**Electric multirotor drone for spraying crops, 10 litres**

**Who needs it**
- Growers and small spraying contractors with terraces, wet fields and plots that a tractor can't enter. Today they walk them with a knapsack sprayer.

**What it must do**
- Carry 10 litres (10 kg) of spray and fly for 10 minutes from a full tank.
- Empty the tank in under 4 minutes of spraying, over a swath of at least 3.5 m.
- Give full thrust of at least 1.6 times its full weight.
- On a lost radio link, stop spraying and fly home.

**Size and mass**
- At most 30 kg at take-off and 2.2 m across in flight.
- Fold by hand, without tools, into a pickup space of 1.6 x 1.3 m, 0.7 m high.

**Loads and surroundings**
- Survive a landing on one end of its landing gear at twice its full weight.
- Survive a 50 N knock at the widest point of the spray gear.
- Work in spray mist, dust and sun, with operators in wet gloves.
- Allow refilling with the batteries in place, and filter cleaning with liquid still in the tank.

**Must fit**
- Standard spray tips with 11/16-16 caps.
- Field chargers for 6-cell lithium packs.

**Business**
- 100 a year, at a middle price. Cost matters, but field repairs matter as much.
- The maker is a small metalworking and assembly shop. It has no composites workshop, and can pay only for simple moulds.

**Design reasoning**

**What has to be lifted**

I start from 10 kg of liquid and a budget of 14.1 kg for the dry aircraft with batteries. That is 24.1 kg, or 236 N, so each of four rotors carries 59 N in a hover. I size the structure for 120 N a rotor, which gives 480 / 236 = 2.0 times the weight. At the 30 kg limit it would be 1.6 for 10 s, then about 1.5 as the flight controller limits the current. To keep 1.6, take-off has to stay under about 28 kg.

Six rotors are the serious alternative, because they can survive a dead motor. Inside 2.2 m, with 200 mm between tips, they get 600 mm propellers and 1.70 m² of disc. Four 762 mm propellers give 1.82 m². Six also need two more motors, controllers and hinges, and their arms must reach 800 mm from the centre. I take four rotors at 680 mm, with 200 mm between neighbouring tips, but one failed rotor then brings the aircraft down. That stays open: the growers have to be asked whether they can clear their plots, or it needs six. It flies only over ground cleared of people. The operator enters the edge of that ground and the height of its lowest point, without which the motors won't start, and the flight controller stays 20 m inside it, on the way home too. It also holds the aircraft to 5 m/s and to 20 m over the lowest ground. A fall from there takes 2.0 s and carries it 10 m. The other 10 m are for wind and for rotors that still pull; whether they are enough has to be tested over empty ground. Without a satellite fix the flight controller can't hold to the edge: the aircraft lands where it is, and the pilot has to steer it against the wind. At 1 m/s it comes down in 20 s, so a drift of 1 m/s would use up the whole 20 m; this risk stays open. It needs a faster descent or a wider margin, and the drift has to be tested too. Terraces that climb too high for the 20 m limit have to be sprayed in parts, each with its own edge and lowest point.

A hover takes about 2,900 W, or 65 A at 44.4 V. Two 6-cell packs of 16 Ah in series suit the growers' chargers. Using 80% of them gives 16 x 0.8 / 65 = 0.197 h, nearly 12 minutes with the tank still full.

The motors are bought 8318 stator and magnet sets, 100 rpm a volt, driving the propellers directly. One ampere gives 0.095 N m, so the rated 30 A gives 2.8 N m and the 55 A peak about 5. I estimate that the propeller needs 2.1 N m in a hover and 3.9 N m for 120 N at 4,000 rpm. That speed needs 40 V before any losses, so full thrust is there only while the packs are well charged. Two sealed 6001 bearings carry each shaft, 24 mm apart, and a wave washer preloads them.

**Arms that fold the right way**

The arms must fold, or the aircraft won't fit the pickup. If they folded up, with the pivot above, thrust would try to open the joint. 120 N x 365 mm is 44 N m, and over the 43 mm between pivot and lock the hand screw would carry 1.0 kN in flight. I put the pivot 21.5 mm under the arm's axis and fold the arms down, so that thrust presses the flange faces together. The knurled lock screw above only holds the arm up on the ground. Folded, the motors hang with their rims 78 mm off the floor. The operator first turns each one-piece propeller across its arm.

A folding arm shouldn't drop on a hand. Its weight gives 1.34 kg x 9.81 x 0.34 m = 4.5 N m. Six disc springs press two friction washers with 3.6 kN. At a friction coefficient of 0.2 and a mean radius of 4.7 mm that is 6.8 N m, less what the fork's own stiffness takes. This has to be tested wet.

Carbon tube would be lighter, but the shop can't work it, so the arms are 30 mm aluminium tube. The outer tube has a 1 mm wall and sees 120 N x 317 mm / 639 mm³ = 60 MPa at the hinge sleeve. The stub in the hub has a 1.5 mm wall and sees 61 MPa at its outer clamp. Both are 6061-T6. The hinge halves are milled from 7075-T6, with a 22 mm way for the leads. Sleeves are pinched on the tubes and riveted from both sides.

**A flat hub as a box**

Two 2 mm plates, 336 mm square, sandwich sixteen milled clamp halves, two pairs to an arm. M4 bolts run through everything. The walls stand 0.6 mm short of the upper plate, so the bolts squeeze the clamps and not the walls; sealant fills the gap. A film closes the floor's slots, and a gasketed hatch gives access to the power board and flight controller. Plates, walls and covers are laser-cut, which needs no tooling at 100 a year.

**Tank, packs and filler**

The tank hangs between the splayed legs, with the packs on its roof and the hub above. Its nose carries the filler forward: the cap's edge is 17 mm ahead of the hub and 36 mm ahead of the battery tray, so filling disturbs nothing. Blow moulding would need a costly tool, so the tank is rotationally moulded HDPE with a 3 mm wall. Neck thread, sump and insert pockets are formed in the same mould.

The bent 5052 tray does three jobs: it holds the packs, carries the tank on four M6 screws, and hangs from clamps on the legs.

**The boom**

Nozzles under the motors would span only 962 mm. A straight boom puts four at 320 and 945 mm each side, nearly evenly spaced, and none lies under a rotor disc. A rigid boom would be 1.92 m long and miss the pickup limit, so its ends fold up at 575 mm. A sliding knurled sleeve locks each fold, and a wet glove can grip it.

The middle tube is 18 x 1 mm. A 50 N knock at the end gives 37.9 N m at the leg joint, where peg holes leave 162 mm³ of section modulus: 234 MPa. 6061 yields at about 275 MPa, which is too close, so this tube is 7075-T6, at about 500.

The skids are 7075 too. Twice the full weight, 473 N, on a skid's end, 173 mm from the joint, gives about 390 MPa. The frame joints are moulded in glass-filled nylon. Both halves of a joint come from the same cavity, and the moulds open without slides.

Each 110-02 tip gives 0.8 l/min at 3 bar, so four give 3.2 l/min and the tank lasts 3.1 minutes. A bought 12 V diaphragm pump gives 3.5 l/min at 4 bar. A three-way cock under the tank feeds, shuts or drains. Shut, it lets the strainer be opened under a full tank.

**Leads and hoses**

Two power leads and a signal lead run inside each arm, with slack at the hinge, to a controller under the motor. The pump's leads are tied down the rear left leg. The hoses to the outer nozzles hang slack past the boom folds.

Each pack connects through an anti-spark plug good for 150 A, or 250 A for 30 s. Full thrust takes about 170 A, so the flight controller holds the current to 150 A after 10 s. Without a fuse in the main path, a short there could burn the operator or set the packs alight, but a fuse that opens too soon would drop the aircraft. Each pack is therefore bought with a slow 250 A strip fuse at its plus pole, under the wrapping. It carries the motors' peak of 4 x 55 = 220 A and opens only on a short, which would bring the aircraft down anyway. Its 70 V rating covers the 50.4 V of both full packs. I estimate that a short draws over 1,000 A; how fast the fuse then opens is to be tested. A pack whose fuse has opened is replaced.

**Building and mending it**

Motors and arms are built first, with their leads threaded. The arms are laid in the lower clamps, and the upper plate closes the hub. Each side of the landing gear is assembled flat, on moulded pegs that set the tubes' positions, then bolted into its sockets. Tank, boom, pump and hoses follow, then the packs, and the propellers last. In the field, eight screws open the hatch and four open a motor controller's cover.

**Against the brief**

- **10 litres, 10 kg:** designed for; the first moulding is to be filled and measured.
- **10 minutes:** to be tested; nearly 12 by calculation at 24.1 kg, but less if the aircraft comes out heavier.
- **Tank empty in under 4 minutes:** met, 3.1 at 3 bar.
- **Swath of 3.5 m:** to be tested; I expect about 4 m. The outer nozzles stand 83 mm outside the rotors' width, so drift needs a trial too.
- **Thrust of 1.6 times the weight:** 2.0 by calculation with charged packs, and about 1.9 once the current is held to 150 A; to be tested on low ones.
- **30 kg:** met at the 24.1 kg budget. Aluminium may push the dry aircraft to about 16.3 kg. Take-off is then 26.3 kg, thrust 1.9 times the weight, or 1.7 with the current held, and flight about 10 minutes, with no reserve. Mass is the weakest point of the design: the parts have to be weighed, and plates and mounts lightened, before release.
- **2.2 m across:** met, 2.12 m diagonally over the propeller tips and 1.92 m over the boom.
- **Folded size:** met for the rigid parts, about 1.37 x 1.12 m and 0.56 m high. The slack boom hoses pass close to the tips of the folded blades, so how they lie is to be tested. Knurled screws and sleeves free all the folds by hand, without tools.
- **Hard landing:** the skid tubes hold by calculation, though at 26.3 kg their stress rises to about 425 MPa; legs, joints, sockets and floor plate need a drop test. The splay bends the legs hard at their sockets: the leg next to the loaded end can take 473 x 417 / 244 = 808 N, 148 mm off its socket, or 120 N m. The 2 mm floor plate isn't shown to bear that; it has to be worked out first, and probably needs a doubler there.
- **50 N knock:** the boom's middle tube holds by calculation; the folds and moulded joints are to be tested.
- **Lost link:** the flight controller stops the pump, hovers and flies home inside the cleared ground; to be tested.
- **Spray, dust, sun and wet gloves:** sealed bearings, potted motor controllers, and knurled or fluted grips; a season's exposure is still to be tested. For the sun, tank and joints need UV-stabilised grades, and the closed hub's heat must be calculated.
- **Filling and filter cleaning:** met by the forward filler and the cock.
- **Tips and chargers:** met, with 11/16-16 caps and 6-cell packs.
- **Middle price:** not costed; parts, shop hours and moulds still have to be priced.

design.py (build123d, millimetres) builds the pieces and their assembly, and ends with product, the parts list, where each made piece names the folder of its shop programs. Its other words: bodies: what moves as one, the first standing still; joins: how the copies of a body hold; joints: a tree, each at 0 in the pose drawn; stops: copies that meet at the end of a range; cables: drawn only; order: each copy with the way it comes from, and how far; show: about six seconds of the product at work; slings: cloth or cord fast to two bodies; carries: the load of its use; yearly: how many are made in a year; spec: the ratings, loads, sizes and flows of such a product; drives: what moves each axis; tools: tool points with their payload; balances: it walks, flies, swims or balances; tolerances: datums, sizes and fits that matter, by piece. Part 1 of 4:

FILE: design.py
"""Four-rotor crop sprayer: 10 litre tank, folding arms, folding boom with four nozzles. The filler is at +y, the boom lies along x."""

import functools
import math

from build123d import *


ARM_Z = 510
ARM_ANGLES = {"front left": 135, "front right": 45, "rear right": -45, "rear left": -135}
HUB_HALF, HUB_CORNER, HUB_H, DECK_T, PLATE_T, COVER_T = 168, 214, 45, 2, 1.5, 1
HUB_ROOM = HUB_H - 2 * DECK_T
HUB_UNDER, HUB_FLOOR, HUB_CEILING, HUB_TOP = ARM_Z - HUB_H / 2, ARM_Z - HUB_ROOM / 2, ARM_Z + HUB_ROOM / 2, ARM_Z + HUB_H / 2
WALL_AT, WALL_L, TAB_L, TAB_PITCH, TAB_PLAY = 165, 262, 20, 100, 0.25
WALL_GAP = 0.6  # under the upper plate, so that the bolts bear on the arm clamps alone; sealant fills it
LAMP_W, LAMP_H, METER_X, METER_W, METER_H = 16, 28, -84, 34, 18
HATCH_HOLE, HATCH_W, HATCH_R, HATCH_SCREW_AT, HATCH_LEAD_D, HATCH_SEAL_T, HATCH_LIFT = 150, 176, 30, 82, 14, 1.5, 1
HATCH_Z = HUB_TOP + HATCH_LIFT
CLINCH_HOLE = 4.2
VENT_L, VENT_W, VENT_PITCH, VENT_ROWS = 36, 5, 48, (-142, -84, -36, -18, 0, 18, 36, 84, 142)
DRAIN_D, DRAIN_PITCH, DRAIN_ROWS = 8, 24, (-116, -84, 84, 140)
LINER_T, LINER_LAP, WEEP_D = 0.5, 5, 2  # the film that closes the floor's slots and holes from inside
POWER_GROMMETS, POWER_GROMMET_D = [(-12, -144), (50, -144)], 30  # the battery plugs pass these holes
PUMP_GROMMET, PUMP_GROMMET_D = (-66, -142), 16  # and the plugs of pump and flow meter this one
ANTENNA_AT, ANTENNA_HOLE, ANTENNA_OUT, ANTENNA_L = (-154, -80), 6.5, 32, 180
WIRE_ANTENNA_AT, WIRE_ANTENNA_HOLE, WIRE_ANTENNA_L = (-60, 0), 5, 65
CLAMP_AT, CLAMP_W, CLAMP_T, CLAMP_GAP, CLAMP_BOLT_AT = (130, 209), 46, 8, 0.6, 19
DOWEL_D, DOWEL_L, DOWEL_HOLE = 4, 8, 4.1  # stands in the inner clamp and sets the arm's roll and reach
M3_CLEAR, M4_CLEAR, M6_CLEAR = 3.4, 4.5, 6.6
TAP_DRILL = {3: 2.5, 4: 3.3}

# Arms
MOTOR_R, HINGE_R, STUB_START = 680, 315, 112
ARM_D, STUB_WALL, ARM_WALL, WIRE_WAY, WIRE_WAY_EDGE = 30, 1.5, 1, 22, 1
TUBE_PLAY = 0.15  # of a seat over a drawn tube, which strays 0.1
SEAT_D = ARM_D + TUBE_PLAY
SLEEVE_D, SLEEVE_L, SLEEVE_BLEND, LEAD_IN = 35, 48, 6.5, 0.5
KEEL_W, KEEL_L, KEEL_DROP, NOTCH_R, PINCH_DROP = 12, 10, 27, 4.5, 23
SLIT_W, SLIT_SAW_D, SLIT_SAW_DROP, SLIT_SAW_IN = 1.5, 50, 36, 9
RIVET_HOLE, RIVET_IN, RIVET_HEAD = 3.3, 19, 6.7
FLANGE_D, FLANGE_T, FLANGE_FLAT = 40, 10, 13
LUG_AT, LUG_R, LUG_W, LUG_TOE, LUG_ROOT_R, TONGUE_W, LUG_PLAY = 21.5, 6.5, 20, 15.6, 2.5, 9, 0.1
HEEL_DROP = FLANGE_T  # under the pivot: the folded arm's flange lies flat on the fork's heel
PIN_HOLE, PIN_D, PIVOT_L, PIVOT_THREAD_L, BOLT_HOLE = 6, 5.97, 25, 9.5, 4.2  # pivot and lock bear on plain shanks in reamed holes
WASHER_D, WASHER_T, FRICTION_T, DISCS, DISC_D, DISC_BORE, DISC_T, DISC_RISE, DISC_SQUEEZE = 12, 1.6, 0.5, 6, 12.5, 6.2, 0.7, 0.3, 0.2
NUT_WASHER_BORE, NUT_WASHER_D, NUT_WASHER_T = 5.3, 10, 1
LOCK_HEAD_D, LOCK_HEAD_H, LOCK_COLLAR_D, LOCK_COLLAR_H, LOCK_EDGE, LOCK_STAND_OFF, LOCK_NECK_D, LOCK_NECK_L = 16, 5, 9, 4, 0.4, 0.5, 3, 1.2
LOCK_PITCH, LOCK_TURNS, LOCK_OUT_TURNS, ARM_FOLD = 0.7, 21, 30, 90

# Motor mount
MOUNT_PLAN = [(45, 19), (19, 44), (-19, 44), (-52, 21)]
MOUNT_BACK = -MOUNT_PLAN[-1][0]
MOUNT_TOP, MOUNT_WALL, MOUNT_ROOF, MOUNT_CORNER, MOUNT_SLEEVE_L = 20, 2, 3, 9, 36
MOUNT_BOSS_R, MOUNT_TUBE_STOP = 4.5, MOUNT_BACK + 2
MOUNT_SCREWS = [(x, side * y) for x, y in ((29, 28), (-33, 29)) for side in (1, -1)]
COVER_TAP, COVER_DRILL, COVER_DRAIN_AT, LEAD_HOLE = 8, 10, 39, 10
ESC_L, ESC_W, ESC_H, PHASE_SOCKET_AT, PHASE_LEAD_AT, PHASE_LEAD_D = 66, 38, 14, 7, 2.3, 3

# Motor, 8318 class; heights from the top of the mount
BASE_D, BASE_FOOT_D, BASE_CONE_H, BASE_H, PILOT_D, PILOT_H = 91, 74, 7, 10, 32, 2
BASE_VENTS, BASE_VENT_D, BASE_VENT_AT, BASE_WINDOWS, BASE_WINDOW_D, BASE_WINDOW_AT = 36, 5, 41, 12, 11, 30.5
TROUGH_D, TROUGH_FLOOR, GUTTER_W, GUTTER_H = (49, 74), 3, 5, 2  # a gutter in the foot drains each window
MOTOR_SCREW_AT, MOTOR_TAP, MOTOR_DRILL = 20, 8.5, 11
SHOULDER_D, STATOR_BORE, HUB_TIP, LIP_D = 48, 42, 37, 24
BEARING_BORE, BEARING_D, BEARING_W, BEARING_RACE, BEARING_Z = 12, 28, 8, 17.1, (3, 27)  # 6001
BEARING_PRESS = 0.02  # aluminium outgrows the outer rings when warm: they go with retaining compound into a base heated to 80 C
BEARING_TOP, BEARING_SEAT_D, PILOT_SEAT_D = BEARING_Z[1] + BEARING_W, BEARING_D - BEARING_PRESS, PILOT_D + 0.1
SPACER_BORE = 24.5
JOURNAL_D, WAVE_D, WAVE_T, WAVE_FREE, WAVE_WORKING, WAVE_FITTED = 11.98, 18, 0.2, 1.45, 1.05, 0.8  # the shaft slides into its bearings, a wave washer preloads them, and retaining compound keeps them so
BORE_CLIP_D, BORE_CLIP_T, SHAFT_CLIP_D, SHAFT_CLIP_T, CLIP_PLAY = 29.4, 1.2, 11.5, 1, 0.1  # DIN 472 28 and DIN 471 12
STATOR_D, STATOR_Z, STATOR_H, STATOR_YOKE_D, SLOTS, TOOTH_W, COIL_W, COIL_END = 83, 18, 18, 54, 36, 2.6, 4.6, 3.5
MAGNETS, MAGNET_W, AIR_GAP = 40, 5.4, 0.4
BELL_D, BELL_BORE, BELL_SKIRT_Z = 91, 88, 11
BELL_UNDER, BELL_SEAT, BELL_RIM, BELL_CROWN, BELL_TOP = 41, 44, 46, 48, 50
BELL_BOSS_D, BELL_HUB_D, BELL_HUB_Z, BELL_NOSE_Z = 38, 32, 38, BEARING_TOP + WAVE_FITTED
BELL_WINDOWS, BELL_WINDOW_W, BELL_WINDOW_AT, BELL_WINDOW_ARC = 6, 14, 32, 20
TRIM_AT = 39  # an M4 hole in each spoke for the set screws with which the finished rotor is balanced to G6.3
SHAFT_HEAD_D, SHAFT_HEAD_H, SHAFT_PRESS, SHAFT_BORE, SHAFT_HOLLOW, PROP_BORE = 15, 3, 0.04, 6, 44, 10

# Propeller, 30 x 10.5 inch, carbon
PROP_D, PROP_HUB_D, PROP_HUB_H, PROP_SCREW_AT, PROP_PLATE_D, PROP_PLATE_T, PROP_EDGE, PROP_CAMBER = 762, 40, 8, 11.5, 38, 3, 1, 0.04
# width, blade angle and thickness at even steps from the hub to the tip
BLADE = [(36, 0, 7.4), (38, 5, 7), (55, 19, 6.4), (66, 22, 5.8), (64, 19, 5.4), (59, 15.5, 5), (53, 13, 4.5), (48, 11, 4), (43, 9.5, 3.6), (38, 8.5, 3.2), (32, 7.5, 2.7), (25, 7, 2.2), (13, 6.5, 1.6)]
ROOT_STEPS = 2  # so far out the section is a full oval, beyond that an aerofoil
PROP_ANGLES = dict(zip(ARM_ANGLES, (-27, -27, 51, 63)))

# Landing gear
TUBE_D, TUBE_WALL, LEG_WALL = 18, 1, 1.5
SKID_X, SKID_L, FOAM_D, FOAM_L, FOAM_GRIP = 245, 590, 34, 152, 2
SKID_Z, FOAM_WALL = FOAM_D / 2, (FOAM_D - TUBE_D + FOAM_GRIP) / 2
LEG_Y, SPLAY, BUTT = 122, 17.5, 9.5
SOCKET_HEAD_D, SOCKET_HEAD_H, SOCKET_CONE, SOCKET_D, SOCKET_L, SOCKET_BOLT_IN, SOCKET_SCREW_AT, SOCKET_TAP, SOCKET_DRILL = 32, 16, 4, 24, 28, 16, 9, 8, 10.5
LEG_L = (HUB_UNDER - SKID_Z) / math.cos(math.radians(SPLAY)) - SOCKET_HEAD_H - BUTT
TEE_WALL, TEE_RUN, TEE_BRANCH, TEE_GAP, CROSS_REACH, DRAFT = 3, 20, 34, 0.8, 25, 1
TEE_BOSS_AT, TEE_BOSS_D, TEE_BOSS_H, TEE_POST_H, TEE_CLEAR, TEE_PILOT = 14.5, 8.5, 4, 9, 3.9, 3
PEG_D, PEG_H, PEG_AT, PEG_HOLE = 3.1, 2.2, 24, 3.3  # moulded in the joints, they stand in cross holes of the tubes
CLIP_D, CLIP_W, CLIP_REACH, CLIP_BACK, CLIP_SCREW_AT, CLIP_EAR, CLIP_BLEND = 24, 14, 23, 3, 17.5, 5, 3.5

# Boom
BOOM_Y, BOOM_Z, FOLD_X, BOOM_TIP_X, BOOM_FOLD = 45, 170, 575, 954, 90
INNER_NOZZLE_X, OUTER_NOZZLE_X = 320, 945
FORK_HEAD, TONGUE_HEAD, FORK_SPIGOT, TONGUE_SPIGOT, SPIGOT_D, SPIGOT_BORE = 17, 12, 40, 30, 15.7, 10
KNUCKLE_D = 18.5  # proud of the tubes, so that the sleeve rides on the turned heads alone
KNUCKLE_W, KNUCKLE_NOSE_R, KNUCKLE_PIN_D, KNUCKLE_PIN_FREE, KNUCKLE_PIN_L, KNUCKLE_PLAY = 6, 10, 4, 4.3, 16, 0.1
RING_AT, RING_ROOT, RING_CORD, RING_GROOVE = 13.5, 16, 1.5, 2  # greased, and squeezed by a tenth
LOCK_SLEEVE_D, LOCK_SLEEVE_L, LOCK_SLEEVE_BORE, LOCK_SLEEVE_EDGE, LOCK_SLEEVE_TRAVEL = 22, 34, 18.7, 0.3, 28
TONGUE_RIVET_AT = LOCK_SLEEVE_L / 2 + RIVET_HEAD / 2
FORK_RIVET_AT = TONGUE_RIVET_AT + LOCK_SLEEVE_TRAVEL
PORT_DROP, PORT_REACH, PORT_DEPTH, VALVE_DROP, NOZZLE_FOOT, NOZZLE_LUG_W, NOZZLE_LUG_T = 32, 24, 14, 66, 93, 16, 5
NOZZLE_THREAD_D, NOZZLE_PITCH, TIP_FLANGE_D = 17.46, 25.4 / 16, 15  # the spray tips' standard cap thread 11/16-16
HOSE_D, HOSE_BORE, HOSE_SAG, SUCTION_D, SUCTION_BORE = 8, 5, 82, 12, 8
RIB_GRIP, COLLET_GRIP, PLUG_GRIP = 0.4, 0.4, 0.08  # how much larger than their seats: ribbed plugs, hoses in collets, connectors

# Tank, 10 litres
TANK_TOP, TANK_CREASE, TANK_BOTTOM, TANK_R, TANK_WALL = 345, 263, 190, 12, 3
TANK_PLAN = [(104, -145), (118, -117), (118, 116), (90, 166)]  # centres of the edge radii
TANK_BOWL = [(TANK_TOP - TANK_R, 1), (TANK_CREASE, 1), (222, 0.72), (TANK_BOTTOM + TANK_R, 0.3)]  # height, share of the plan
FILLER_Y, NOSE_R, NOSE_ROOT, NOSE_TIP_Z, NOSE_SLOPE = 219, 33, (60, 150), 324, 25
NECK_D, NECK_H, NECK_MOUTH, NECK_R, NECK_ROOT_R = 56, 18, 42, 5, 2
NECK_PITCH, NECK_TURNS, NECK_RIB_R, NECK_RIB_Z = 6, 1.2, 1.8, 4  # moulded round thread 60 x 6, as on a canister
SUMP_D, SUMP_H = 64, 24
SUMP_Z = TANK_BOTTOM - SUMP_H
CAP_D, CAP_DEPTH, CAP_BORE, CAP_RELIEF_D, CAP_RELIEF_W, CAP_EDGE, FILLER_CAP_T = 68, 16.7, 57, 61, 5, 2, 5
CAP_GROOVE_D, CAP_GROOVE_W, CAP_GROOVE_FLARE, CAP_GROOVE_TURNS, CAP_GROOVE_LIFT = 60.6, 4, 0.2, 2.8, 0.45  # its lower flank bears under the neck's rib
CAP_FLUTES, CAP_FLUTE_D, CAP_FLUTE_DEPTH, CAP_FLUTE_END = 12, 10, 1.2, 8
VENT_HOLE, VENT_THREAD_PITCH = 6, 1
GASKET_T, GASKET_SQUEEZE, GASKET_GRIP = 2, 0.3, 0.4
G14_D, G14_PITCH, G14_L = 13.16, 1.337, 7  # pipe thread G1/4
INSERT_AT, INSERT_D, INSERT_L, INSERT_HEAD_D, INSERT_HEAD_T = (104, 98), 10, 12, 14, 4  # their heads leave room for the straps under the tray
INSERT_POCKET_D, INSERT_POCKET_L = 8.8, INSERT_L + 1  # blind, so that the roof has no hole
OUTLET_CORE, OUTLET_L = 11.8, 8  # a pocket in the sump, drilled through and tapped G1/4

# Battery tray and batteries
TRAY_T, TRAY_HALF_W, TRAY_TAB_W, TRAY_BEND_R, TRAY_CLIP_Z, TRAY_TAB_OVER = 2, 129, 36, 2, 367, 7
TRAY_Z, TRAY_TAB_Y = TANK_TOP + INSERT_HEAD_T, LEG_Y - CLIP_D / 2
TRAY_HALF_L = TRAY_TAB_Y - TRAY_T - TRAY_BEND_R - 2
TRAY_SLOT_L, TRAY_SLOT_W, TRAY_SLOT_PITCH = 62, 9, 17
TRAY_LIP_W, TRAY_LIP_H, TRAY_LIP_PLAY = 30, 15, 0.5  # turned up at both ends of each pack
LIP_PAD_W, LIP_PAD_H, LIP_PAD_T, LIP_PAD_Z = 24, 10, 2, 9.5  # keeps the lip's edge off the pack
BATTERY_W, BATTERY_L, BATTERY_H, BATTERY_X, STRAP_W, STRAP_T = 86, 250, 52, 45.5, 20, 2
BATTERY_Y = BATTERY_L / 2 + TRAY_LIP_PLAY + LIP_PAD_T + TRAY_T - TRAY_TAB_Y
TRAY_NOSE_Y = 2 * BATTERY_Y + TRAY_TAB_Y
BATTERY_PAD_W, BATTERY_PAD_L, BATTERY_PAD_T = 80, 200, 2
LEAD_D, LEAD_PITCH = 6, 7.5
BATTERY_PLUGS, BATTERY_PLUG_Z, BATTERY_PLUG_L, BATTERY_PLUG_W, BATTERY_PLUG_T, BATTERY_PLUG_PITCH = [(-14, -203), (54, -203)], 391, 23, 26, 14, 12

# Pump
PUMP_X, PUMP_PORT_Z, PUMP_FOOT, PUMP_PLATE_T, PUMP_CLIP_Z = -146, 119, 26, 3, (205, 240)
LEADS_BEHIND, TIE_Z = 16, (432, 390, 330, 290)  # the pump's leads, tied to a leg
PUMP_PLATE_Y = -LEG_Y + CLIP_D / 2
PUMP_Y = PUMP_PLATE_Y + PUMP_PLATE_T + PUMP_FOOT
PUMP_HOLES = [(x, z) for x in (-8, 8) for z in (58, 98)]
PUMP_W, PUMP_NECK_Z, PUMP_MOTOR_D, PUMP_MOTOR_H, PUMP_OUTLET, BARB_L = 48, 46, 45, 72, 32, 20
METER_L, BRANCH_TEE_H = 32, 14
COCK_D, COCK_H, COCK_DROP, COCK_REACH, COCK_TURN, PLUG_D, STRAINER_L = 20, 25, 16, 20, -105, 12, 36

# Power board and avionics
BOARD_W, BOARD_T, BOARD_R, BOARD_HOLE_AT, BOARD_HOLE_D, STANDOFF_H = 124, 2, 6, 56, 3.2, 8
BOARD_Z = HUB_FLOOR + STANDOFF_H
BOARD_TOP = BOARD_Z + BOARD_T
ARM_SOCKET_AT, XT_HOLE, XT60_PITCH, AUX_SOCKETS, XT30_PITCH = 44, 2.7, 7.2, [(-14, 53), (14, 53)], 5
XT60_W, XT60_T, XT60_BACK, XT60_BODY, XT60_PLUG_L, XT60_CUP_L, XT30_W, XT30_T, XT30_H = 15.6, 8.2, 1.85, 9.5, 16, 4, 10.2, 5.2, 5
BATTERY_PADS, BATTERY_PAD_HOLE, METER_PADS = [(x, -50) for x in (-24, -8, 8, 24)], 5.5, [(-55, y) for y in (-26.2, -22)]
CONTROLLER_W, CONTROLLER_L, CONTROLLER_H, SOCKET_PITCH, PAD_T = 44, 62, 16, 12, 3
MODULE_AT, MODULE_L, MODULE_W, MODULE_H = 112, 52, 34, 13
POWER_MODULE, RECEIVER, PUMP_DRIVER = (-MODULE_AT, 30), (-MODULE_AT, -30), (MODULE_AT, 0)
SENSOR_AT, SENSOR_W, SENSOR_T, SENSOR_BORE, COMPASS_T = (54, -100), 22, 10, 10, 8
ARCH_Z = ARM_Z + 8  # of the battery leads inside the hub

UP, DOWN = (Align.CENTER, Align.CENTER, Align.MIN), (Align.CENTER, Align.CENTER, Align.MAX)
ALONG_X, ALONG_Y = (0, 90, 0), (-90, 0, 0)
SIDES = (-1, 1)
CORNERS = [(sx, sy) for sx in SIDES for sy in SIDES]


def polar(radius, angle):
    return radius * math.cos(math.radians(angle)), radius * math.sin(math.radians(angle))


def leg_x(z):
    """How far the legs stand from the middle at a height."""
    return SKID_X - (z - SKID_Z) * math.tan(math.radians(SPLAY))


def clip_screw(z):
    """Half-width and height of the screw of a tube clamp that sits on a leg at height z."""
    inward, down = polar(CLIP_SCREW_AT, SPLAY)
    return leg_x(z) - inward, z - down


def turned(outline):
    """A body of revolution about z from (radius, z) corners."""
    with BuildPart() as body:
        with BuildSketch(Plane.XZ):
            Polygon(*outline, align=None)
        revolve(axis=Axis.Z)
    return body.part


def tube(d, wall, length, cross_holes=(), hole_d=RIVET_HOLE, peg_holes=()):
    """A tube along x from 0, drilled right through: along y for rivets and bolts, along z for the pegs of the joints."""
    with BuildPart() as piece:
        with BuildSketch(Plane.YZ):
            Circle(d / 2)
            Circle(d / 2 - wall, mode=Mode.SUBTRACT)
        extrude(amount=length)
        for x in cross_holes:
            with Locations((x, 0, 0)):
                Cylinder(hole_d / 2, 2 * d, rotation=ALONG_Y, mode=Mode.SUBTRACT)
        for x in peg_holes:
            with Locations((x, 0, 0)):
                Cylinder(PEG_HOLE / 2, 2 * d, mode=Mode.SUBTRACT)
    return piece.part


def tapped_hole(d, thread, drilled):
    """The room of a blind tapped hole, going down from z = 0."""
    core = TAP_DRILL[d] / 2
    return turned([(0, 0), (0, -drilled - core * math.tan(math.radians(20))), (core, -drilled), (core, -thread), (d / 2, -thread), (d / 2, 0)])


def corners_near(sketch, *points):
    return [sketch.vertices().sort_by_distance((*point, 0))[0] for point in points]


# ---------------------------------------------------------------- hub

CLAMP_BOLTS = [(Rot(0, 0, angle) * Pos(r, side * CLAMP_BOLT_AT)).position for angle in ARM_ANGLES.values() for r in CLAMP_AT for side in SIDES]
SOCKET_SCREWS = [(sx * (leg_x(HUB_UNDER) + x), sy * LEG_Y + y) for sx, sy in CORNERS for x, y in (polar(SOCKET_SCREW_AT, 60 + 120 * k) for k in range(3))]
BOARD_HOLES = [(sx * BOARD_HOLE_AT, sy * BOARD_HOLE_AT) for sx, sy in CORNERS]
HATCH_CORNER_SCREW_AT = (HATCH_HOLE / 2 - HATCH_R) * (math.sqrt(2) - 1) + HATCH_SCREW_AT
HATCH_SCREWS = [polar(HATCH_CORNER_SCREW_AT if k % 2 else HATCH_SCREW_AT, 45 * k) for k in range(8)]


def hub_outline():
    """Both plates: a square with its corners cut off, slots for the walls' tabs and holes for the clamp bolts."""
    with BuildSketch() as plate:
        Rectangle(2 * HUB_HALF, 2 * HUB_HALF)
        Rectangle(2 * HUB_CORNER, 2 * HUB_CORNER, rotation=45, mode=Mode.INTERSECT)
        fillet(plate.vertices(), 4)
        with PolarLocations(WALL_AT, 4), GridLocations(0, TAB_PITCH, 1, 3):
            Rectangle(PLATE_T + TAB_PLAY, TAB_L + TAB_PLAY, mode=Mode.SUBTRACT)
        with Locations(*CLAMP_BOLTS):
            Circle(M4_CLEAR / 2, mode=Mode.SUBTRACT)
    return plate.sketch


def make_lower_plate():
    with BuildPart() as plate:
        with BuildSketch():
            add(hub_outline())
            with Locations(*[(x, 0) for x in VENT_ROWS]), GridLocations(0, VENT_PITCH, 1, 3):
                SlotOverall(VENT_L, VENT_W, rotation=90, mode=Mode.SUBTRACT)
            with Locations(*[(0, y) for y in DRAIN_ROWS]), GridLocations(DRAIN_PITCH, 0, 5, 1):
                Circle(DRAIN_D / 2, mode=Mode.SUBTRACT)
            for places, d in (
                (SOCKET_SCREWS, M4_CLEAR), (BOARD_HOLES, M3_CLEAR), (POWER_GROMMETS, POWER_GROMMET_D), ([PUMP_GROMMET], PUMP_GROMMET_D), ([ANTENNA_AT], ANTENNA_HOLE), ([WIRE_ANTENNA_AT], WIRE_ANTENNA_HOLE),
            ):
                with Locations(*places):
                    Circle(d / 2, mode=Mode.SUBTRACT)
        extrude(amount=DECK_T)
    return plate.part


def make_floor_liner():
    """Laps every slot and hole of the floor. What stands on the plate has a window, and a pinhole lets the bay breathe."""
    front, rear = DRAIN_ROWS[-1] + DRAIN_D / 2 + LINER_LAP, DRAIN_ROWS[0] - DRAIN_D / 2 - LINER_LAP
    with BuildPart() as liner:
        with BuildSketch() as film:
            Rectangle(2 * (VENT_ROWS[-1] + LINER_LAP) + VENT_W, 2 * (VENT_PITCH + LINER_LAP) + VENT_L)
            with Locations((0, (front + rear) / 2)):
                Rectangle(4 * DRAIN_PITCH + DRAIN_D + 2 * LINER_LAP, front - rear)
            fillet(film.vertices(), LINER_LAP)
            with Locations(POWER_MODULE, RECEIVER, PUMP_DRIVER):
                RectangleRounded(MODULE_W + 2, MODULE_L + 2, 2, mode=Mode.SUBTRACT)
            with Locations(SENSOR_AT):
                RectangleRounded(SENSOR_W + 2, SENSOR_T + 2, 1, mode=Mode.SUBTRACT)
            with Locations(*BOARD_HOLES, WIRE_ANTENNA_AT):
                Circle(LINER_LAP, mode=Mode.SUBTRACT)
            with Locations((0, DRAIN_ROWS[-1])):
                Circle(WEEP_D / 2, mode=Mode.SUBTRACT)
        extrude(amount=LINER_T)
    return liner.part


def make_upper_plate():
    with BuildPart() as plate:
        with BuildSketch():
            add(hub_outline())
            RectangleRounded(HATCH_HOLE, HATCH_HOLE, HATCH_R, mode=Mode.SUBTRACT)
            with Locations(*HATCH_SCREWS):
                Circle(CLINCH_HOLE / 2, mode=Mode.SUBTRACT)
        extrude(amount=DECK_T)
    return plate.part


def hatch_outline():
    with BuildSketch() as outline:
        RectangleRounded(HATCH_W, HATCH_W, HATCH_R + (HATCH_W - HATCH_HOLE) / 2)
        with Locations(*HATCH_SCREWS):
            Circle(M3_CLEAR / 2, mode=Mode.SUBTRACT)
    return outline.sketch


def make_hatch():
    with BuildPart() as hatch:
        extrude(hatch_outline(), COVER_T)
        Hole(HATCH_LEAD_D / 2)  # the satellite antenna's plug passes, and the antenna covers it
    return hatch.part


def make_hatch_gasket():
    """At its free thickness: the hatch squeezes it by a third."""
    with BuildPart() as gasket:
        with BuildSketch():
            add(hatch_outline())
            RectangleRounded(HATCH_HOLE, HATCH_HOLE, HATCH_R, mode=Mode.SUBTRACT)
        extrude(amount=HATCH_SEAL_T)
    return gasket.part


def hub_wall(windows=()):
    with BuildPart() as wall:
        with BuildSketch():
            with Locations((0, -WALL_GAP / 2)):
                Rectangle(WALL_L, HUB_ROOM - WALL_GAP)
                with GridLocations(TAB_PITCH, 0, 3, 1):
                    Rectangle(TAB_L, HUB_H - WALL_GAP)
            for x, width, height in windows:
                with Locations((x, 0)):
                    RectangleRounded(width, height, 2, mode=Mode.SUBTRACT)
        extrude(amount=PLATE_T)
    return wall.part


def make_side_wall():
    return hub_wall()


def make_rear_wall():
    return hub_wall([(0, LAMP_W, LAMP_H), (METER_X, METER_W, METER_H)])


def arm_clamp_outline():
    with BuildSketch() as half:
        with Locations((0, CLAMP_GAP / 2)):
            Rectangle(CLAMP_W, (HUB_ROOM - CLAMP_GAP) / 2, align=(Align.CENTER, Align.MIN))
        Circle(ARM_D / 2, mode=Mode.SUBTRACT)
        chamfer(half.vertices().group_by(Axis.Y)[0], LEAD_IN)
    return half.sketch


def make_arm_clamp():
    with BuildPart() as clamp:
        extrude(arm_clamp_outline(), CLAMP_T / 2, both=True)
        with GridLocations(2 * CLAMP_BOLT_AT, 0, 2, 1):
            Cylinder(M4_CLEAR / 2, HUB_H, rotation=ALONG_Y, mode=Mode.SUBTRACT)
        Cylinder(DOWEL_D / 2, HUB_H, rotation=ALONG_Y, mode=Mode.SUBTRACT)
    return clamp.part


# ---------------------------------------------------------------- arms

STUB_L = HINGE_R - FLANGE_T - STUB_START
STUB_HOLES = [HINGE_R - SLEEVE_L + RIVET_IN - STUB_START]
STUB_DOWEL_AT = CLAMP_AT[0] - STUB_START
MOUNT_END = MOUNT_BACK + MOUNT_SLEEVE_L
ARM_TUBE_L = MOTOR_R - MOUNT_TUBE_STOP - HINGE_R - FLANGE_T
ARM_TUBE_HOLES = [SLEEVE_L - RIVET_IN - FLANGE_T, MOTOR_R - MOUNT_END + RIVET_IN - HINGE_R - FLANGE_T]
LUG_BACK = LUG_R + LUG_PLAY
TONGUE_LUGS = (TONGUE_W - 2 * FRICTION_T, TONGUE_W - 2 * LUG_PLAY)  # widths at the pivot, between its friction washers, and at the lock
LOCK_SHANK_L, LOCK_L = LOCK_STAND_OFF + (LUG_W + TONGUE_W) / 2, LOCK_STAND_OFF + LUG_W


def make_stub_tube():
    with BuildPart() as stub:
        add(tube(ARM_D, STUB_WALL, STUB_L, STUB_HOLES))
        with Locations((STUB_DOWEL_AT, 0, 0)):
            Cylinder(DOWEL_HOLE / 2, ARM_D, align=DOWN, mode=Mode.SUBTRACT)
    return stub.part


def make_arm_tube():
    return tube(ARM_D, ARM_WALL, ARM_TUBE_L, ARM_TUBE_HOLES)


def blended_bar(d, width, low, high):
    """A circle with an upright bar through it, blended in."""
    with BuildSketch() as section:
        Circle(d / 2)
        with Locations((0, (low + high) / 2)):
            Rectangle(width, high - low)
        fillet([v for v in section.vertices() if abs(math.hypot(v.X, v.Y) - d / 2) < 0.01 and abs(abs(v.X) - width / 2) < 0.01], SLEEVE_BLEND)
    return section.sketch


def sleeve_section():
    return blended_bar(SLEEVE_D, KEEL_W, -KEEL_DROP, 0)


def flange_section(drop=LUG_R):
    """It ends so far under the pivot."""
    return blended_bar(FLANGE_D, LUG_W, -LUG_AT - drop, LUG_AT + LUG_R)


def sleeve_cuts(mouth, stop):
    """What is cut from a tube sleeve that opens toward -x: tube seat, wire way, slit, and holes for the pinch screw and rivets."""
    r = SEAT_D / 2
    with BuildPart() as cuts:
        with BuildSketch():
            Polygon((mouth, 0), (stop + FLANGE_T, 0), (stop + FLANGE_T, WIRE_WAY / 2), (stop, WIRE_WAY / 2), (stop, r), (mouth + LEAD_IN, r), (mouth, r + LEAD_IN), align=None)
        revolve(axis=Axis.X)
        with BuildSketch(Plane.XZ):
            with Locations((mouth + SLIT_SAW_IN - SLIT_SAW_D / 2, -SLIT_SAW_DROP)):
                SlotCenterToCenter(SLIT_SAW_D, SLIT_SAW_D)
        extrude(amount=SLIT_W / 2, both=True)
        with Locations((mouth + KEEL_L / 2, 0, -PINCH_DROP)):
            Cylinder(M3_CLEAR / 2, KEEL_W, rotation=ALONG_Y, align=DOWN)
            Cylinder(3 / 2, KEEL_W, rotation=ALONG_Y, align=UP)
        with Locations((mouth + RIVET_IN, 0, 0)):
            Cylinder(RIVET_HOLE / 2, FLANGE_D, rotation=ALONG_Y)
    return cuts.part


def keel_notch():
    """Seen from the side: the gap between the pinch lug and the pivot lug."""
    with BuildSketch() as notch:
        with Locations(((KEEL_L - SLEEVE_L - FLANGE_T) / 2, -SLEEVE_D / 2)):
            RectangleRounded(SLEEVE_L - KEEL_L - FLANGE_T, KEEL_DROP, NOTCH_R, align=(Align.CENTER, Align.MAX))
    return notch.sketch


def lug_roots(forked):
    """Seen along the arm: the flange's face with the roots of two forks or two tongues."""
    with BuildSketch() as roots:
        add(flange_section())
        with BuildSketch(mode=Mode.INTERSECT) as kept:
            Rectangle(2 * FLANGE_D, 2 * FLANGE_FLAT)
            for side, width in zip(SIDES, TONGUE_LUGS):
                with Locations((0, side * FLANGE_D / 2)):
                    Rectangle(LUG_W if forked else width, FLANGE_D)
            if forked:
                with GridLocations(0, 2 * FLANGE_FLAT + FLANGE_D, 1, 2):
                    Rectangle(TONGUE_W, FLANGE_D, mode=Mode.SUBTRACT)
            fillet([v for v in kept.vertices() if abs(abs(v.Y) - FLANGE_FLAT) < 0.01 and abs(v.X) < LUG_W], LUG_ROOT_R)
    return roots.sketch


def lug_tips(forked):
    """Seen along the arm: the ears that stand in front of the flange."""
    with BuildSketch() as tips:
        for side, tongue in zip(SIDES, TONGUE_LUGS):
            width = (LUG_W - TONGUE_W) / 2 if forked else tongue
            with Locations((0, side * (LUG_TOE + LUG_AT + LUG_R) / 2)), GridLocations(LUG_W - width, 0, 1 + forked, 1):
                Rectangle(width, LUG_AT + LUG_R - LUG_TOE)
    return tips.sketch


def hinge_half(forked):
    """The sleeve opens toward -x; the pivot lies under the flange's face, the lock over it."""
    with BuildPart() as half:
        extrude(Plane.YZ.offset(-SLEEVE_L) * sleeve_section(), SLEEVE_L - FLANGE_T)
        extrude(Plane.XZ * keel_notch(), FLANGE_D, both=True, mode=Mode.SUBTRACT)
        extrude(Plane.YZ.offset(-FLANGE_T) * flange_section(HEEL_DROP if forked else LUG_R), FLANGE_T - LUG_BACK)
        extrude(Plane.YZ.offset(-LUG_BACK) * lug_roots(forked), LUG_BACK)
        with BuildPart():
            extrude(Plane.YZ * lug_tips(forked), LUG_R)
            with Locations((0, 0, LUG_AT), (0, 0, -LUG_AT)):
                Cylinder(LUG_R, FLANGE_D, rotation=ALONG_Y, mode=Mode.INTERSECT)
        add(sleeve_cuts(-SLEEVE_L, -FLANGE_T), mode=Mode.SUBTRACT)
        Cone(WIRE_WAY / 2 - WIRE_WAY_EDGE, WIRE_WAY / 2 + WIRE_WAY_EDGE, 2 * WIRE_WAY_EDGE, rotation=ALONG_X, align=DOWN, mode=Mode.SUBTRACT)  # no sharp edge where the leads bend
        with Locations((0, 0, -LUG_AT)):
            Cylinder(PIN_HOLE / 2, FLANGE_D, rotation=ALONG_Y, mode=Mode.SUBTRACT)
        with Locations((0, 0, LUG_AT)):
            Cylinder(PIN_HOLE / 2, LUG_W, rotation=ALONG_Y, align=DOWN, mode=Mode.SUBTRACT)
            Cylinder(4 / 2 if forked else PIN_HOLE / 2, LUG_W, rotation=ALONG_Y, align=UP, mode=Mode.SUBTRACT)  # M4 in the fork's far ear
    return half.part


def make_hinge_fork():
    return hinge_half(True)


def make_hinge_tongue():
    return hinge_half(False)


def make_lock_screw():
    """Its plain shank passes the near ear and the tongue and seats on the far ear, into which its M4 end screws. The head's rim is knurled."""
    head, collar, shank, neck, top = LOCK_HEAD_D / 2, LOCK_COLLAR_D / 2, PIN_D / 2, LOCK_NECK_D / 2, LOCK_COLLAR_H + LOCK_HEAD_H
    with BuildPart() as lock:
        with BuildSketch(Plane.XZ):
            Polygon(
                (0, -LOCK_L), (2 - LOCK_EDGE, -LOCK_L), (2, LOCK_EDGE - LOCK_L), (2, -LOCK_SHANK_L - LOCK_NECK_L), (neck, -LOCK_SHANK_L - LOCK_NECK_L), (neck, -LOCK_SHANK_L),
                (shank - LOCK_EDGE, -LOCK_SHANK_L), (shank, LOCK_EDGE - LOCK_SHANK_L), (shank, 0), (collar, 0), (collar, LOCK_COLLAR_H),
                (head - LOCK_EDGE, LOCK_COLLAR_H), (head, LOCK_COLLAR_H + LOCK_EDGE), (head, top - LOCK_EDGE), (head - LOCK_EDGE, top), (0, top), align=None,
            )
        revolve(axis=Axis.Z)
    return lock.part


def mount_outline():
    with BuildSketch() as plan:
        Polygon(*MOUNT_PLAN, *[(x, -y) for x, y in reversed(MOUNT_PLAN)], align=None)
        fillet([v for v in plan.vertices() if v.X > -MOUNT_BACK], MOUNT_CORNER)
    return plan.sketch


def mount_pocket():
    with BuildSketch() as pocket:
        add(mount_outline())
        offset(amount=-MOUNT_WALL)
        fillet(pocket.vertices().group_by(Axis.X)[0], SLEEVE_BLEND)
        with Locations(*MOUNT_SCREWS):
            Circle(MOUNT_BOSS_R, mode=Mode.SUBTRACT)
        fillet([v for v in pocket.vertices() if any(abs(math.dist((v.X, v.Y), boss) - MOUNT_BOSS_R) < 0.01 for boss in MOUNT_SCREWS) and v.distance_to(mount_outline().wire()) < MOUNT_WALL + 0.01], SLEEVE_BLEND)
    return pocket.sketch


MOTOR_SCREWS = [polar(MOTOR_SCREW_AT, 45 + 90 * k) for k in range(4)]
PROP_SCREWS = [polar(PROP_SCREW_AT, 45 + 90 * k) for k in range(4)]


def make_motor_mount():
    with BuildPart() as mount:
        extrude(Plane.XY.offset(-KEEL_DROP) * mount_outline(), KEEL_DROP + MOUNT_TOP)
        extrude(Plane.YZ.offset(-MOUNT_END) * sleeve_section(), MOUNT_SLEEVE_L)
        with Locations((-MOUNT_BACK, 0, -SLEEVE_D / 2)):
            Box(MOUNT_SLEEVE_L - KEEL_L, SLEEVE_D, KEEL_DROP, align=(Align.MAX, Align.CENTER, Align.MAX), mode=Mode.SUBTRACT)
        extrude(Plane.XY.offset(-KEEL_DROP) * mount_pocket(), KEEL_DROP + MOUNT_TOP - MOUNT_ROOF, mode=Mode.SUBTRACT)
        add(sleeve_cuts(-MOUNT_END, -MOUNT_TUBE_STOP), mode=Mode.SUBTRACT)
        for places, d in (([(0, 0)], PILOT_SEAT_D), (MOTOR_SCREWS, M4_CLEAR), ([(-BASE_WINDOW_AT, 0)], LEAD_HOLE)):
            with Locations(*[(x, y, MOUNT_TOP) for x, y in places]):
                Hole(d / 2, MOUNT_ROOF)
        chamfer(mount.edges().filter_by(GeomType.CIRCLE).sort_by_distance((0, 0, MOUNT_TOP + 1))[0], LEAD_IN)
        with Locations(*[Location((x, y, -KEEL_DROP), (180, 0, 0)) for x, y in MOUNT_SCREWS]):
            add(tapped_hole(3, COVER_TAP, COVER_DRILL), mode=Mode.SUBTRACT)
    return mount.part


def make_mount_cover():
    with BuildPart() as cover:
        with BuildSketch():
            add(mount_outline())
            with Locations(*MOUNT_SCREWS, (COVER_DRAIN_AT, 0)):
                Circle(M3_CLEAR / 2, mode=Mode.SUBTRACT)
        extrude(amount=COVER_T)
    return cover.part


# ---------------------------------------------------------------- motors and propellers

BORE_CLIP_Z = BEARING_Z[0] - BORE_CLIP_T - CLIP_PLAY
SHAFT_CLIP_Z, SHAFT_GROOVE_TOP = BEARING_Z[0] - SHAFT_CLIP_T, BEARING_Z[0] + CLIP_PLAY  # thrust and preload hold the circlip on the groove's lower flank
SHAFT_TOP, SHAFT_HEAD_TOP, SHAFT_PILOT_D = BELL_TOP + PROP_HUB_H - 1, BELL_TOP - 0.2, PROP_BORE - 0.02
BELL_SPIGOT_D, BELL_RECESS_D = BELL_BORE - 0.06, SHAFT_HEAD_D + 0.2
TRIM_HOLES = [polar(TRIM_AT, 360 * (k + 0.5) / BELL_WINDOWS) for k in range(BELL_WINDOWS)]


def make_motor_base():
    r, seat = BEARING_SEAT_D / 2, STATOR_BORE / 2
    with BuildPart() as base:
        with BuildSketch(Plane.XZ):
            Polygon(
                (r + LEAD_IN, -PILOT_H), (PILOT_D / 2 - LEAD_IN, -PILOT_H), (PILOT_D / 2, LEAD_IN - PILOT_H), (PILOT_D / 2, 0), (BASE_FOOT_D / 2, 0), (BASE_D / 2, BASE_CONE_H), (BASE_D / 2, BASE_H),
                (SHOULDER_D / 2, BASE_H), (SHOULDER_D / 2, STATOR_Z), (seat, STATOR_Z), (seat, HUB_TIP - LEAD_IN), (seat - LEAD_IN, HUB_TIP), (LIP_D / 2, HUB_TIP), (LIP_D / 2, BEARING_TOP),
                (r, BEARING_TOP), (r, BEARING_Z[0]), (BORE_CLIP_D / 2, BEARING_Z[0]), (BORE_CLIP_D / 2, BORE_CLIP_Z), (r, BORE_CLIP_Z), (r, LEAD_IN - PILOT_H), align=None,
            )
        revolve(axis=Axis.Z)
        with BuildSketch(Plane.XY.offset(TROUGH_FLOOR)):
            Circle(TROUGH_D[1] / 2)
            Circle(TROUGH_D[0] / 2, mode=Mode.SUBTRACT)
        extrude(amount=BASE_H, mode=Mode.SUBTRACT)
        with PolarLocations(BASE_VENT_AT, BASE_VENTS):
            Hole(BASE_VENT_D / 2)
        with PolarLocations(BASE_WINDOW_AT, BASE_WINDOWS):
            Hole(BASE_WINDOW_D / 2)
            Box(BASE_D / 2 - BASE_WINDOW_AT, GUTTER_W, GUTTER_H, align=(Align.MIN, Align.CENTER, Align.MIN), mode=Mode.SUBTRACT)
        with Locations(*[Location((x, y, 0), (180, 0, 0)) for x, y in MOTOR_SCREWS]):
            add(tapped_hole(4, MOTOR_TAP, MOTOR_DRILL), mode=Mode.SUBTRACT)
    return base.part


SPACER_D, SPACER_L = BEARING_SEAT_D - 0.1, BEARING_Z[1] - BEARING_Z[0] - BEARING_W


def make_bearing_spacer():
    with BuildPart() as spacer:
        Cylinder(SPACER_D / 2, SPACER_L, align=UP)
        Hole(SPACER_BORE / 2)
    return spacer.part


def bell_window():
    with BuildSketch() as window:
        with BuildLine(mode=Mode.PRIVATE):
            middle = CenterArc((0, 0), BELL_WINDOW_AT, -BELL_WINDOW_ARC / 2, BELL_WINDOW_ARC)
        SlotArc(middle, BELL_WINDOW_W)
    return window.sketch


def make_motor_bell():
    r, spigot = BEARING_BORE / 2, BELL_SPIGOT_D / 2
    with BuildPart() as bell:
        with BuildSketch(Plane.XZ):
            Polygon(
                (r, BELL_NOSE_Z), (WAVE_D / 2, BELL_NOSE_Z), (WAVE_D / 2, BELL_HUB_Z), (BELL_HUB_D / 2, BELL_HUB_Z), (BELL_HUB_D / 2, BELL_UNDER), (spigot - LEAD_IN, BELL_UNDER),
                (spigot, BELL_UNDER + LEAD_IN), (spigot, BELL_SEAT), (BELL_D / 2, BELL_SEAT), (BELL_D / 2, BELL_RIM - 1), (BELL_D / 2 - 1, BELL_RIM), (BELL_BOSS_D / 2, BELL_CROWN), (BELL_BOSS_D / 2, BELL_TOP),
                (BELL_RECESS_D / 2, BELL_TOP), (BELL_RECESS_D / 2, BELL_TOP - SHAFT_HEAD_H), (r + LEAD_IN, BELL_TOP - SHAFT_HEAD_H), (r, BELL_TOP - SHAFT_HEAD_H - LEAD_IN), align=None,
            )
        revolve(axis=Axis.Z)
        with BuildSketch():
            with PolarLocations(0, BELL_WINDOWS):
                add(bell_window())
            with Locations(*PROP_SCREWS, *TRIM_HOLES):
                Circle(4 / 2)
        extrude(amount=BELL_TOP, mode=Mode.SUBTRACT)
    return bell.part


def make_motor_shaft():
    r, seat, head, pilot, under_head = JOURNAL_D / 2, (BEARING_BORE + SHAFT_PRESS) / 2, SHAFT_HEAD_D / 2, SHAFT_PILOT_D / 2, BELL_TOP - SHAFT_HEAD_H
    with BuildPart() as shaft:
        with BuildSketch(Plane.XZ):
            Polygon(
                (0, SHAFT_HOLLOW + SHAFT_BORE / 2 * math.tan(math.radians(20))), (SHAFT_BORE / 2, SHAFT_HOLLOW), (SHAFT_BORE / 2, 0),
                (r - LEAD_IN, 0), (r, LEAD_IN), (r, SHAFT_CLIP_Z), (SHAFT_CLIP_D / 2, SHAFT_CLIP_Z), (SHAFT_CLIP_D / 2, SHAFT_GROOVE_TOP), (r, SHAFT_GROOVE_TOP), (r, BEARING_TOP),
                (seat, BEARING_TOP + 1), (seat, under_head), (head, under_head), (head, SHAFT_HEAD_TOP), (pilot, SHAFT_HEAD_TOP),
                (pilot, SHAFT_TOP - LEAD_IN), (pilot - LEAD_IN, SHAFT_TOP), (0, SHAFT_TOP), align=None,
            )
        revolve(axis=Axis.Z)
    return shaft.part


def make_stator_core():
    with BuildPart() as core:
        with BuildSketch(Plane.XY.offset(STATOR_Z)):
            Circle(STATOR_YOKE_D / 2)
            with PolarLocations(STATOR_D / 2, SLOTS):
                Rectangle(STATOR_D / 4, TOOTH_W, align=(Align.MAX, Align.CENTER))
                Rectangle(1.4, 2 * TOOTH_W, align=(Align.MAX, Align.CENTER))  # pole shoes
            Circle(STATOR_BORE / 2 + 0.02, mode=Mode.SUBTRACT)
        extrude(amount=STATOR_H)
    return core.part


def make_stator_winding():
    inner, outer = STATOR_YOKE_D / 2 + 1, STATOR_D / 2 - 2
    with BuildPart() as coil:
        with BuildSketch(Plane.YZ.offset(inner)):
            with Locations((0, STATOR_Z + STATOR_H / 2)):
                SlotOverall(STATOR_H + 2 * COIL_END, COIL_W, rotation=90)
                Rectangle(TOOTH_W, STATOR_H, mode=Mode.SUBTRACT)
        extrude(amount=outer - inner)
    with BuildPart() as winding:
        with PolarLocations(0, SLOTS):
            add(coil.part)
        add(turned([(inner + 1, STATOR_Z - COIL_END - 1), (inner + 4, STATOR_Z - COIL_END - 1), (inner + 4, STATOR_Z - COIL_END + 0.5), (inner + 1, STATOR_Z - COIL_END + 0.5)]))  # the links between the coils
    return winding.part


def make_magnet_ring():
    with BuildPart() as magnets:
        with BuildSketch(Plane.XY.offset(BELL_SKIRT_Z)):
            Circle(BELL_D / 2)
            Circle(BELL_BORE / 2, mode=Mode.SUBTRACT)
        extrude(amount=BELL_SEAT - BELL_SKIRT_Z)
        with BuildSketch(Plane.XY.offset(STATOR_Z)):
            with PolarLocations(STATOR_D / 2 + AIR_GAP + 0.1, MAGNETS):
                Rectangle(2.5, MAGNET_W, align=(Align.MIN, Align.CENTER))
        extrude(amount=STATOR_H)
    return magnets.part


def blade_stations():
    """From tip to tip: x, and across the blade (y, height of the camber line, thickness)."""
    last, stations = len(BLADE) - 1, []
    for k in range(-last, last + 1):
        width, angle, thickness = BLADE[abs(k)]
        side, points = (k > 0) - (k < 0), []
        for v in (-1, -0.88, -0.62, -0.25, 0.25, 0.62, 0.88, 1):
            u = (1 - v * side) / 2  # 0 at the leading edge
            fullness = 2.6 * math.sqrt(u) * (1 - u) if abs(k) > ROOT_STEPS else math.sqrt(1 - v**8)
            camber = PROP_CAMBER * width * (1 - v * v) * (abs(k) > ROOT_STEPS)
            points.append((v * width / 2, PROP_HUB_H / 2 + side * v * width / 2 * math.tan(math.radians(angle)) + camber, PROP_EDGE + (thickness - PROP_EDGE) * fullness))
        stations.append((k * PROP_D / 2 / last, points))
    return stations


@functools.cache
def make_propeller_ccw():
    sections = []
    for x, points in blade_stations():
        upper, lower = ([Vector(x, y, z + way * t / 2) for y, z, t in points] for way in (1, -1))
        lower.reverse()
        faces = [Edge.make_spline(curve, parameters=list(range(len(curve)))) for curve in (upper, lower)]
        sections.append(Wire([faces[0], Edge.make_line(upper[-1], lower[0]), faces[1], Edge.make_line(lower[-1], upper[0])]))
    with BuildPart() as propeller:
        add(Solid.make_loft(sections))
        Cylinder(PROP_HUB_D / 2, PROP_HUB_H, align=UP)
        Hole(PROP_BORE / 2, 2 * PROP_HUB_H)
        with Locations(*PROP_SCREWS):
            Hole(M4_CLEAR / 2, 2 * PROP_HUB_H)
    return propeller.part


def make_propeller_cw():
    with BuildPart() as propeller:
        add(make_propeller_ccw())
        mirror(about=Plane.XZ, mode=Mode.REPLACE)
    return propeller.part


def make_propeller_plate():
    with BuildPart() as plate:
        with BuildSketch():
            Circle(PROP_PLATE_D / 2)
            with Locations(*PROP_SCREWS):
                Circle(M4_CLEAR / 2, mode=Mode.SUBTRACT)
        extrude(amount=PROP_PLATE_T)
    return plate.part


# ---------------------------------------------------------------- landing gear and boom

REAR_RAIL_L, FRONT_RAIL_L = LEG_Y + BOOM_Y - 2 * BUTT, LEG_Y - BOOM_Y - 2 * BUTT
BOOM_MIDDLE_L, BOOM_TIP_L = 2 * (FOLD_X - FORK_HEAD), BOOM_TIP_X - FOLD_X - TONGUE_HEAD
BOOM_MIDDLE_HOLES = [FORK_RIVET_AT - FORK_HEAD, BOOM_MIDDLE_L - FORK_RIVET_AT + FORK_HEAD]
BOOM_TIP_HOLES = [TONGUE_RIVET_AT - TONGUE_HEAD]
LEG_HOLES = [LEG_L - SOCKET_BOLT_IN]
RAIL_PEGS, LEG_PEGS = [PEG_AT - BUTT], [PEG_AT - BUTT, (BOOM_Z - SKID_Z) / math.cos(math.radians(SPLAY)) - BUTT]

SKID_PEGS, BOOM_PEGS = [SKID_L / 2 + side * LEG_Y for side in SIDES], [BOOM_MIDDLE_L / 2 + side * leg_x(BOOM_Z) for side in SIDES]
SOCKET_FACE = Plane((0, 0, 0), x_dir=(math.cos(math.radians(SPLAY)), 0, -math.sin(math.radians(SPLAY))), z_dir=(math.sin(math.radians(SPLAY)), 0, math.cos(math.radians(SPLAY))))
SOCKET_HOLES = [polar(SOCKET_SCREW_AT, 60 + 120 * k) for k in range(3)]
SOCKET_BORE = TUBE_D + TUBE_PLAY
TEE_SCREWS, CROSS_SCREWS = [(TEE_BOSS_AT, TEE_BOSS_AT)], [(TEE_BOSS_AT, side * TEE_BOSS_AT) for side in SIDES]


def make_leg_socket():
    mouth, r = -SOCKET_HEAD_H - SOCKET_L, SOCKET_BORE / 2
    with BuildPart() as socket:
        with BuildSketch(Plane.XZ):
            Polygon(
                (0, -SOCKET_HEAD_H), (r, -SOCKET_HEAD_H), (r, mouth + LEAD_IN), (r + LEAD_IN, mouth), (SOCKET_D / 2 - LEAD_IN, mouth), (SOCKET_D / 2, mouth + LEAD_IN),
                (SOCKET_D / 2, -SOCKET_HEAD_H - SOCKET_CONE), (SOCKET_HEAD_D / 2, -SOCKET_HEAD_H), (SOCKET_HEAD_D / 2, SOCKET_HEAD_H), (0, SOCKET_HEAD_H), align=None,
            )
        revolve(axis=Axis.Z)
        split(bisect_by=SOCKET_FACE, keep=Keep.BOTTOM)
        with Locations(*[SOCKET_FACE.location * Pos(x, y) for x, y in SOCKET_HOLES]):
            add(tapped_hole(4, SOCKET_TAP, SOCKET_DRILL), mode=Mode.SUBTRACT)
        with Locations((0, 0, -SOCKET_HEAD_H - SOCKET_BOLT_IN)):
            Cylinder(BOLT_HOLE / 2, SOCKET_HEAD_D, rotation=ALONG_Y, mode=Mode.SUBTRACT)
    return socket.part


def make_leg():
    return tube(TUBE_D, LEG_WALL, LEG_L, LEG_HOLES, BOLT_HOLE, LEG_PEGS)


def make_skid():
    return tube(TUBE_D, TUBE_WALL, SKID_L, peg_holes=SKID_PEGS)


def make_skid_sleeve():
    return tube(FOAM_D, FOAM_WALL, FOAM_L)


def make_rear_rail():
    return tube(TUBE_D, TUBE_WALL, REAR_RAIL_L, peg_holes=RAIL_PEGS)


def make_front_rail():
    return tube(TUBE_D, TUBE_WALL, FRONT_RAIL_L, peg_holes=RAIL_PEGS)


def make_boom_middle():
    return tube(TUBE_D, TUBE_WALL, BOOM_MIDDLE_L, BOOM_MIDDLE_HOLES, peg_holes=BOOM_PEGS)


def make_boom_tip():
    return tube(TUBE_D, TUBE_WALL, BOOM_TIP_L, BOOM_TIP_HOLES)


def screw_pins(screws):
    """The room of the clearance holes, and of the pilot holes opposite them."""
    with BuildPart() as pins:
        for side, d, height in ((1, TEE_CLEAR, TEE_BOSS_H), (-1, TEE_PILOT, TEE_POST_H)):
            with BuildSketch(), Locations(*[(side * x, y) for x, y in screws]):
                Circle(d / 2)
            extrude(amount=height, taper=0.6 * DRAFT)
    return pins.part


def half_shell(run, back, branch, screws, pegs):
    """Half of a tube joint: one tube runs through along x, others butt against it along y. Two halves lie face to face, each screwed into the other's posts."""
    r, posts = TUBE_D / 2 + TEE_WALL, [(-x, y) for x, y in screws]
    bosses = screws + posts
    with BuildPart() as half:
        Cylinder(r, 2 * run, rotation=ALONG_X)
        with Locations((0, -back, 0)):
            Cylinder(r, back + branch, rotation=ALONG_Y, align=UP)
        with BuildSketch():
            with Locations(*bosses):
                Circle(TEE_BOSS_D / 2)
            with Locations(*[(x * 0.8, y * 0.8) for x, y in bosses]):
                Rectangle(TEE_BOSS_D - 1.5, TEE_BOSS_D - 1.5)  # webs
        extrude(amount=TEE_BOSS_H, taper=DRAFT)
        with BuildSketch(Plane.XY.offset(TEE_BOSS_H)):
            with Locations(*posts):
                Circle(TEE_BOSS_D / 2 - 0.5)
        extrude(amount=TEE_POST_H - TEE_BOSS_H, taper=DRAFT)
        with BuildSketch(Plane.XY.offset(TEE_GAP / 2)):
            with Locations((0, (branch - max(back, 2 * r)) / 2)):
                Rectangle(2 * run, branch + max(back, 2 * r))
        extrude(amount=r, taper=DRAFT, mode=Mode.INTERSECT)
        Cylinder(TUBE_D / 2, 4 * run, rotation=ALONG_X, mode=Mode.SUBTRACT)
        with Locations((0, -back, 0)):
            Cylinder(TUBE_D / 2, back + branch, rotation=ALONG_Y, align=UP, mode=Mode.SUBTRACT)
        add(screw_pins(screws), mode=Mode.SUBTRACT)
        with BuildSketch(Plane.XY.offset(TUBE_D / 2)), Locations(*[(0, y) for y in pegs]):
            Circle(PEG_D / 2)
        extrude(amount=-PEG_H, taper=DRAFT)
    return half.part


def make_tee_half():
    return half_shell(TEE_RUN, 0, TEE_BRANCH, TEE_SCREWS, (0, PEG_AT))


def make_cross_half():
    return half_shell(CROSS_REACH, CROSS_REACH, CROSS_REACH, CROSS_SCREWS, (0,))


CLIP_SLIT_Y, CLIP_SLIT_END = -CLIP_D / 2 + CLIP_EAR + SLIT_W / 2, 4


def tube_clamp_outline():
    with BuildSketch() as outline:
        Circle(CLIP_D / 2)
        with Locations((0, -CLIP_D / 2)):
            Rectangle(CLIP_REACH, CLIP_D / 2 + CLIP_BACK, align=(Align.MIN, Align.MIN))
        fillet(corners_near(outline, (CLIP_D / 2, CLIP_BACK)), CLIP_BLEND)
        fillet(outline.vertices().group_by(Axis.X)[-1], 1)
    return outline.sketch


def make_tube_clamp():
    with BuildPart() as clamp:
        extrude(tube_clamp_outline(), CLIP_W / 2, both=True)
        Hole(TUBE_D / 2)
        chamfer([edge for edge in clamp.edges().filter_by(GeomType.CIRCLE) if edge.is_closed], LEAD_IN)
        with Locations((CLIP_REACH / 2 + CLIP_SLIT_END, CLIP_SLIT_Y, 0)):
            Box(CLIP_REACH, SLIT_W, CLIP_W, mode=Mode.SUBTRACT)
        with Locations((CLIP_SCREW_AT, CLIP_SLIT_Y, 0)):
            Cylinder(4 / 2, CLIP_D, rotation=ALONG_Y, align=UP, mode=Mode.SUBTRACT)
            Cylinder(M4_CLEAR / 2, CLIP_D, rotation=ALONG_Y, align=DOWN, mode=Mode.SUBTRACT)
    return clamp.part


def knuckle(forked):
    """Half of a boom fold: the pin lies at the origin, the spigot points to -x. The square lower corners stop the boom when it is straight."""
    head, spigot, rivet = (FORK_HEAD, FORK_SPIGOT, FORK_RIVET_AT) if forked else (TONGUE_HEAD, TONGUE_SPIGOT, TONGUE_RIVET_AT)
    r, end, root = KNUCKLE_D / 2, -head - spigot, -KNUCKLE_D / 2 - KNUCKLE_PLAY
    with BuildPart() as half:
        with BuildSketch():
            Polygon((r, 0), (r, r), (-head, r), (-head, SPIGOT_D / 2), (end + LEAD_IN, SPIGOT_D / 2), (end, SPIGOT_D / 2 - LEAD_IN), (end, SPIGOT_BORE / 2), (-head - 2, SPIGOT_BORE / 2), (-head - 2, 0), align=None)
            if forked:
                with Locations((-RING_AT, RING_ROOT / 2)):
                    Rectangle(RING_GROOVE, r, align=(Align.CENTER, Align.MIN), mode=Mode.SUBTRACT)
        revolve(axis=Axis.X)
        with BuildSketch(Plane.YZ.offset(root)):
            if forked:
                Rectangle(KNUCKLE_W, 2 * TUBE_D)
            else:
                with GridLocations(KNUCKLE_W - 2 * KNUCKLE_PLAY + TUBE_D, 0, 2, 1):
                    Rectangle(TUBE_D, 2 * TUBE_D)
        extrude(amount=2 * TUBE_D, mode=Mode.SUBTRACT)
        with BuildSketch(Plane.XZ), Locations((r - KNUCKLE_NOSE_R, r - KNUCKLE_NOSE_R)):
            Rectangle(TUBE_D, TUBE_D, align=(Align.MIN, Align.MIN))
            Circle(KNUCKLE_NOSE_R, mode=Mode.SUBTRACT)
        extrude(amount=TUBE_D, both=True, mode=Mode.SUBTRACT)
        Cylinder(KNUCKLE_PIN_D / 2, 2 * TUBE_D, rotation=ALONG_Y, mode=Mode.SUBTRACT)
        with Locations((-rivet, 0, 0)):
            Cylinder(RIVET_HOLE / 2, 2 * TUBE_D, rotation=ALONG_Y, mode=Mode.SUBTRACT)
    return half.part


def make_boom_fork():
    return knuckle(True)


def make_boom_tongue():
    return knuckle(False)


def make_lock_sleeve():
    """Knurled outside, for a wet glove."""
    with BuildPart() as sleeve:
        Cylinder(LOCK_SLEEVE_D / 2, LOCK_SLEEVE_L)
        Hole(LOCK_SLEEVE_BORE / 2)
        chamfer(sleeve.edges().filter_by(GeomType.CIRCLE), LOCK_SLEEVE_EDGE)
    return sleeve.part
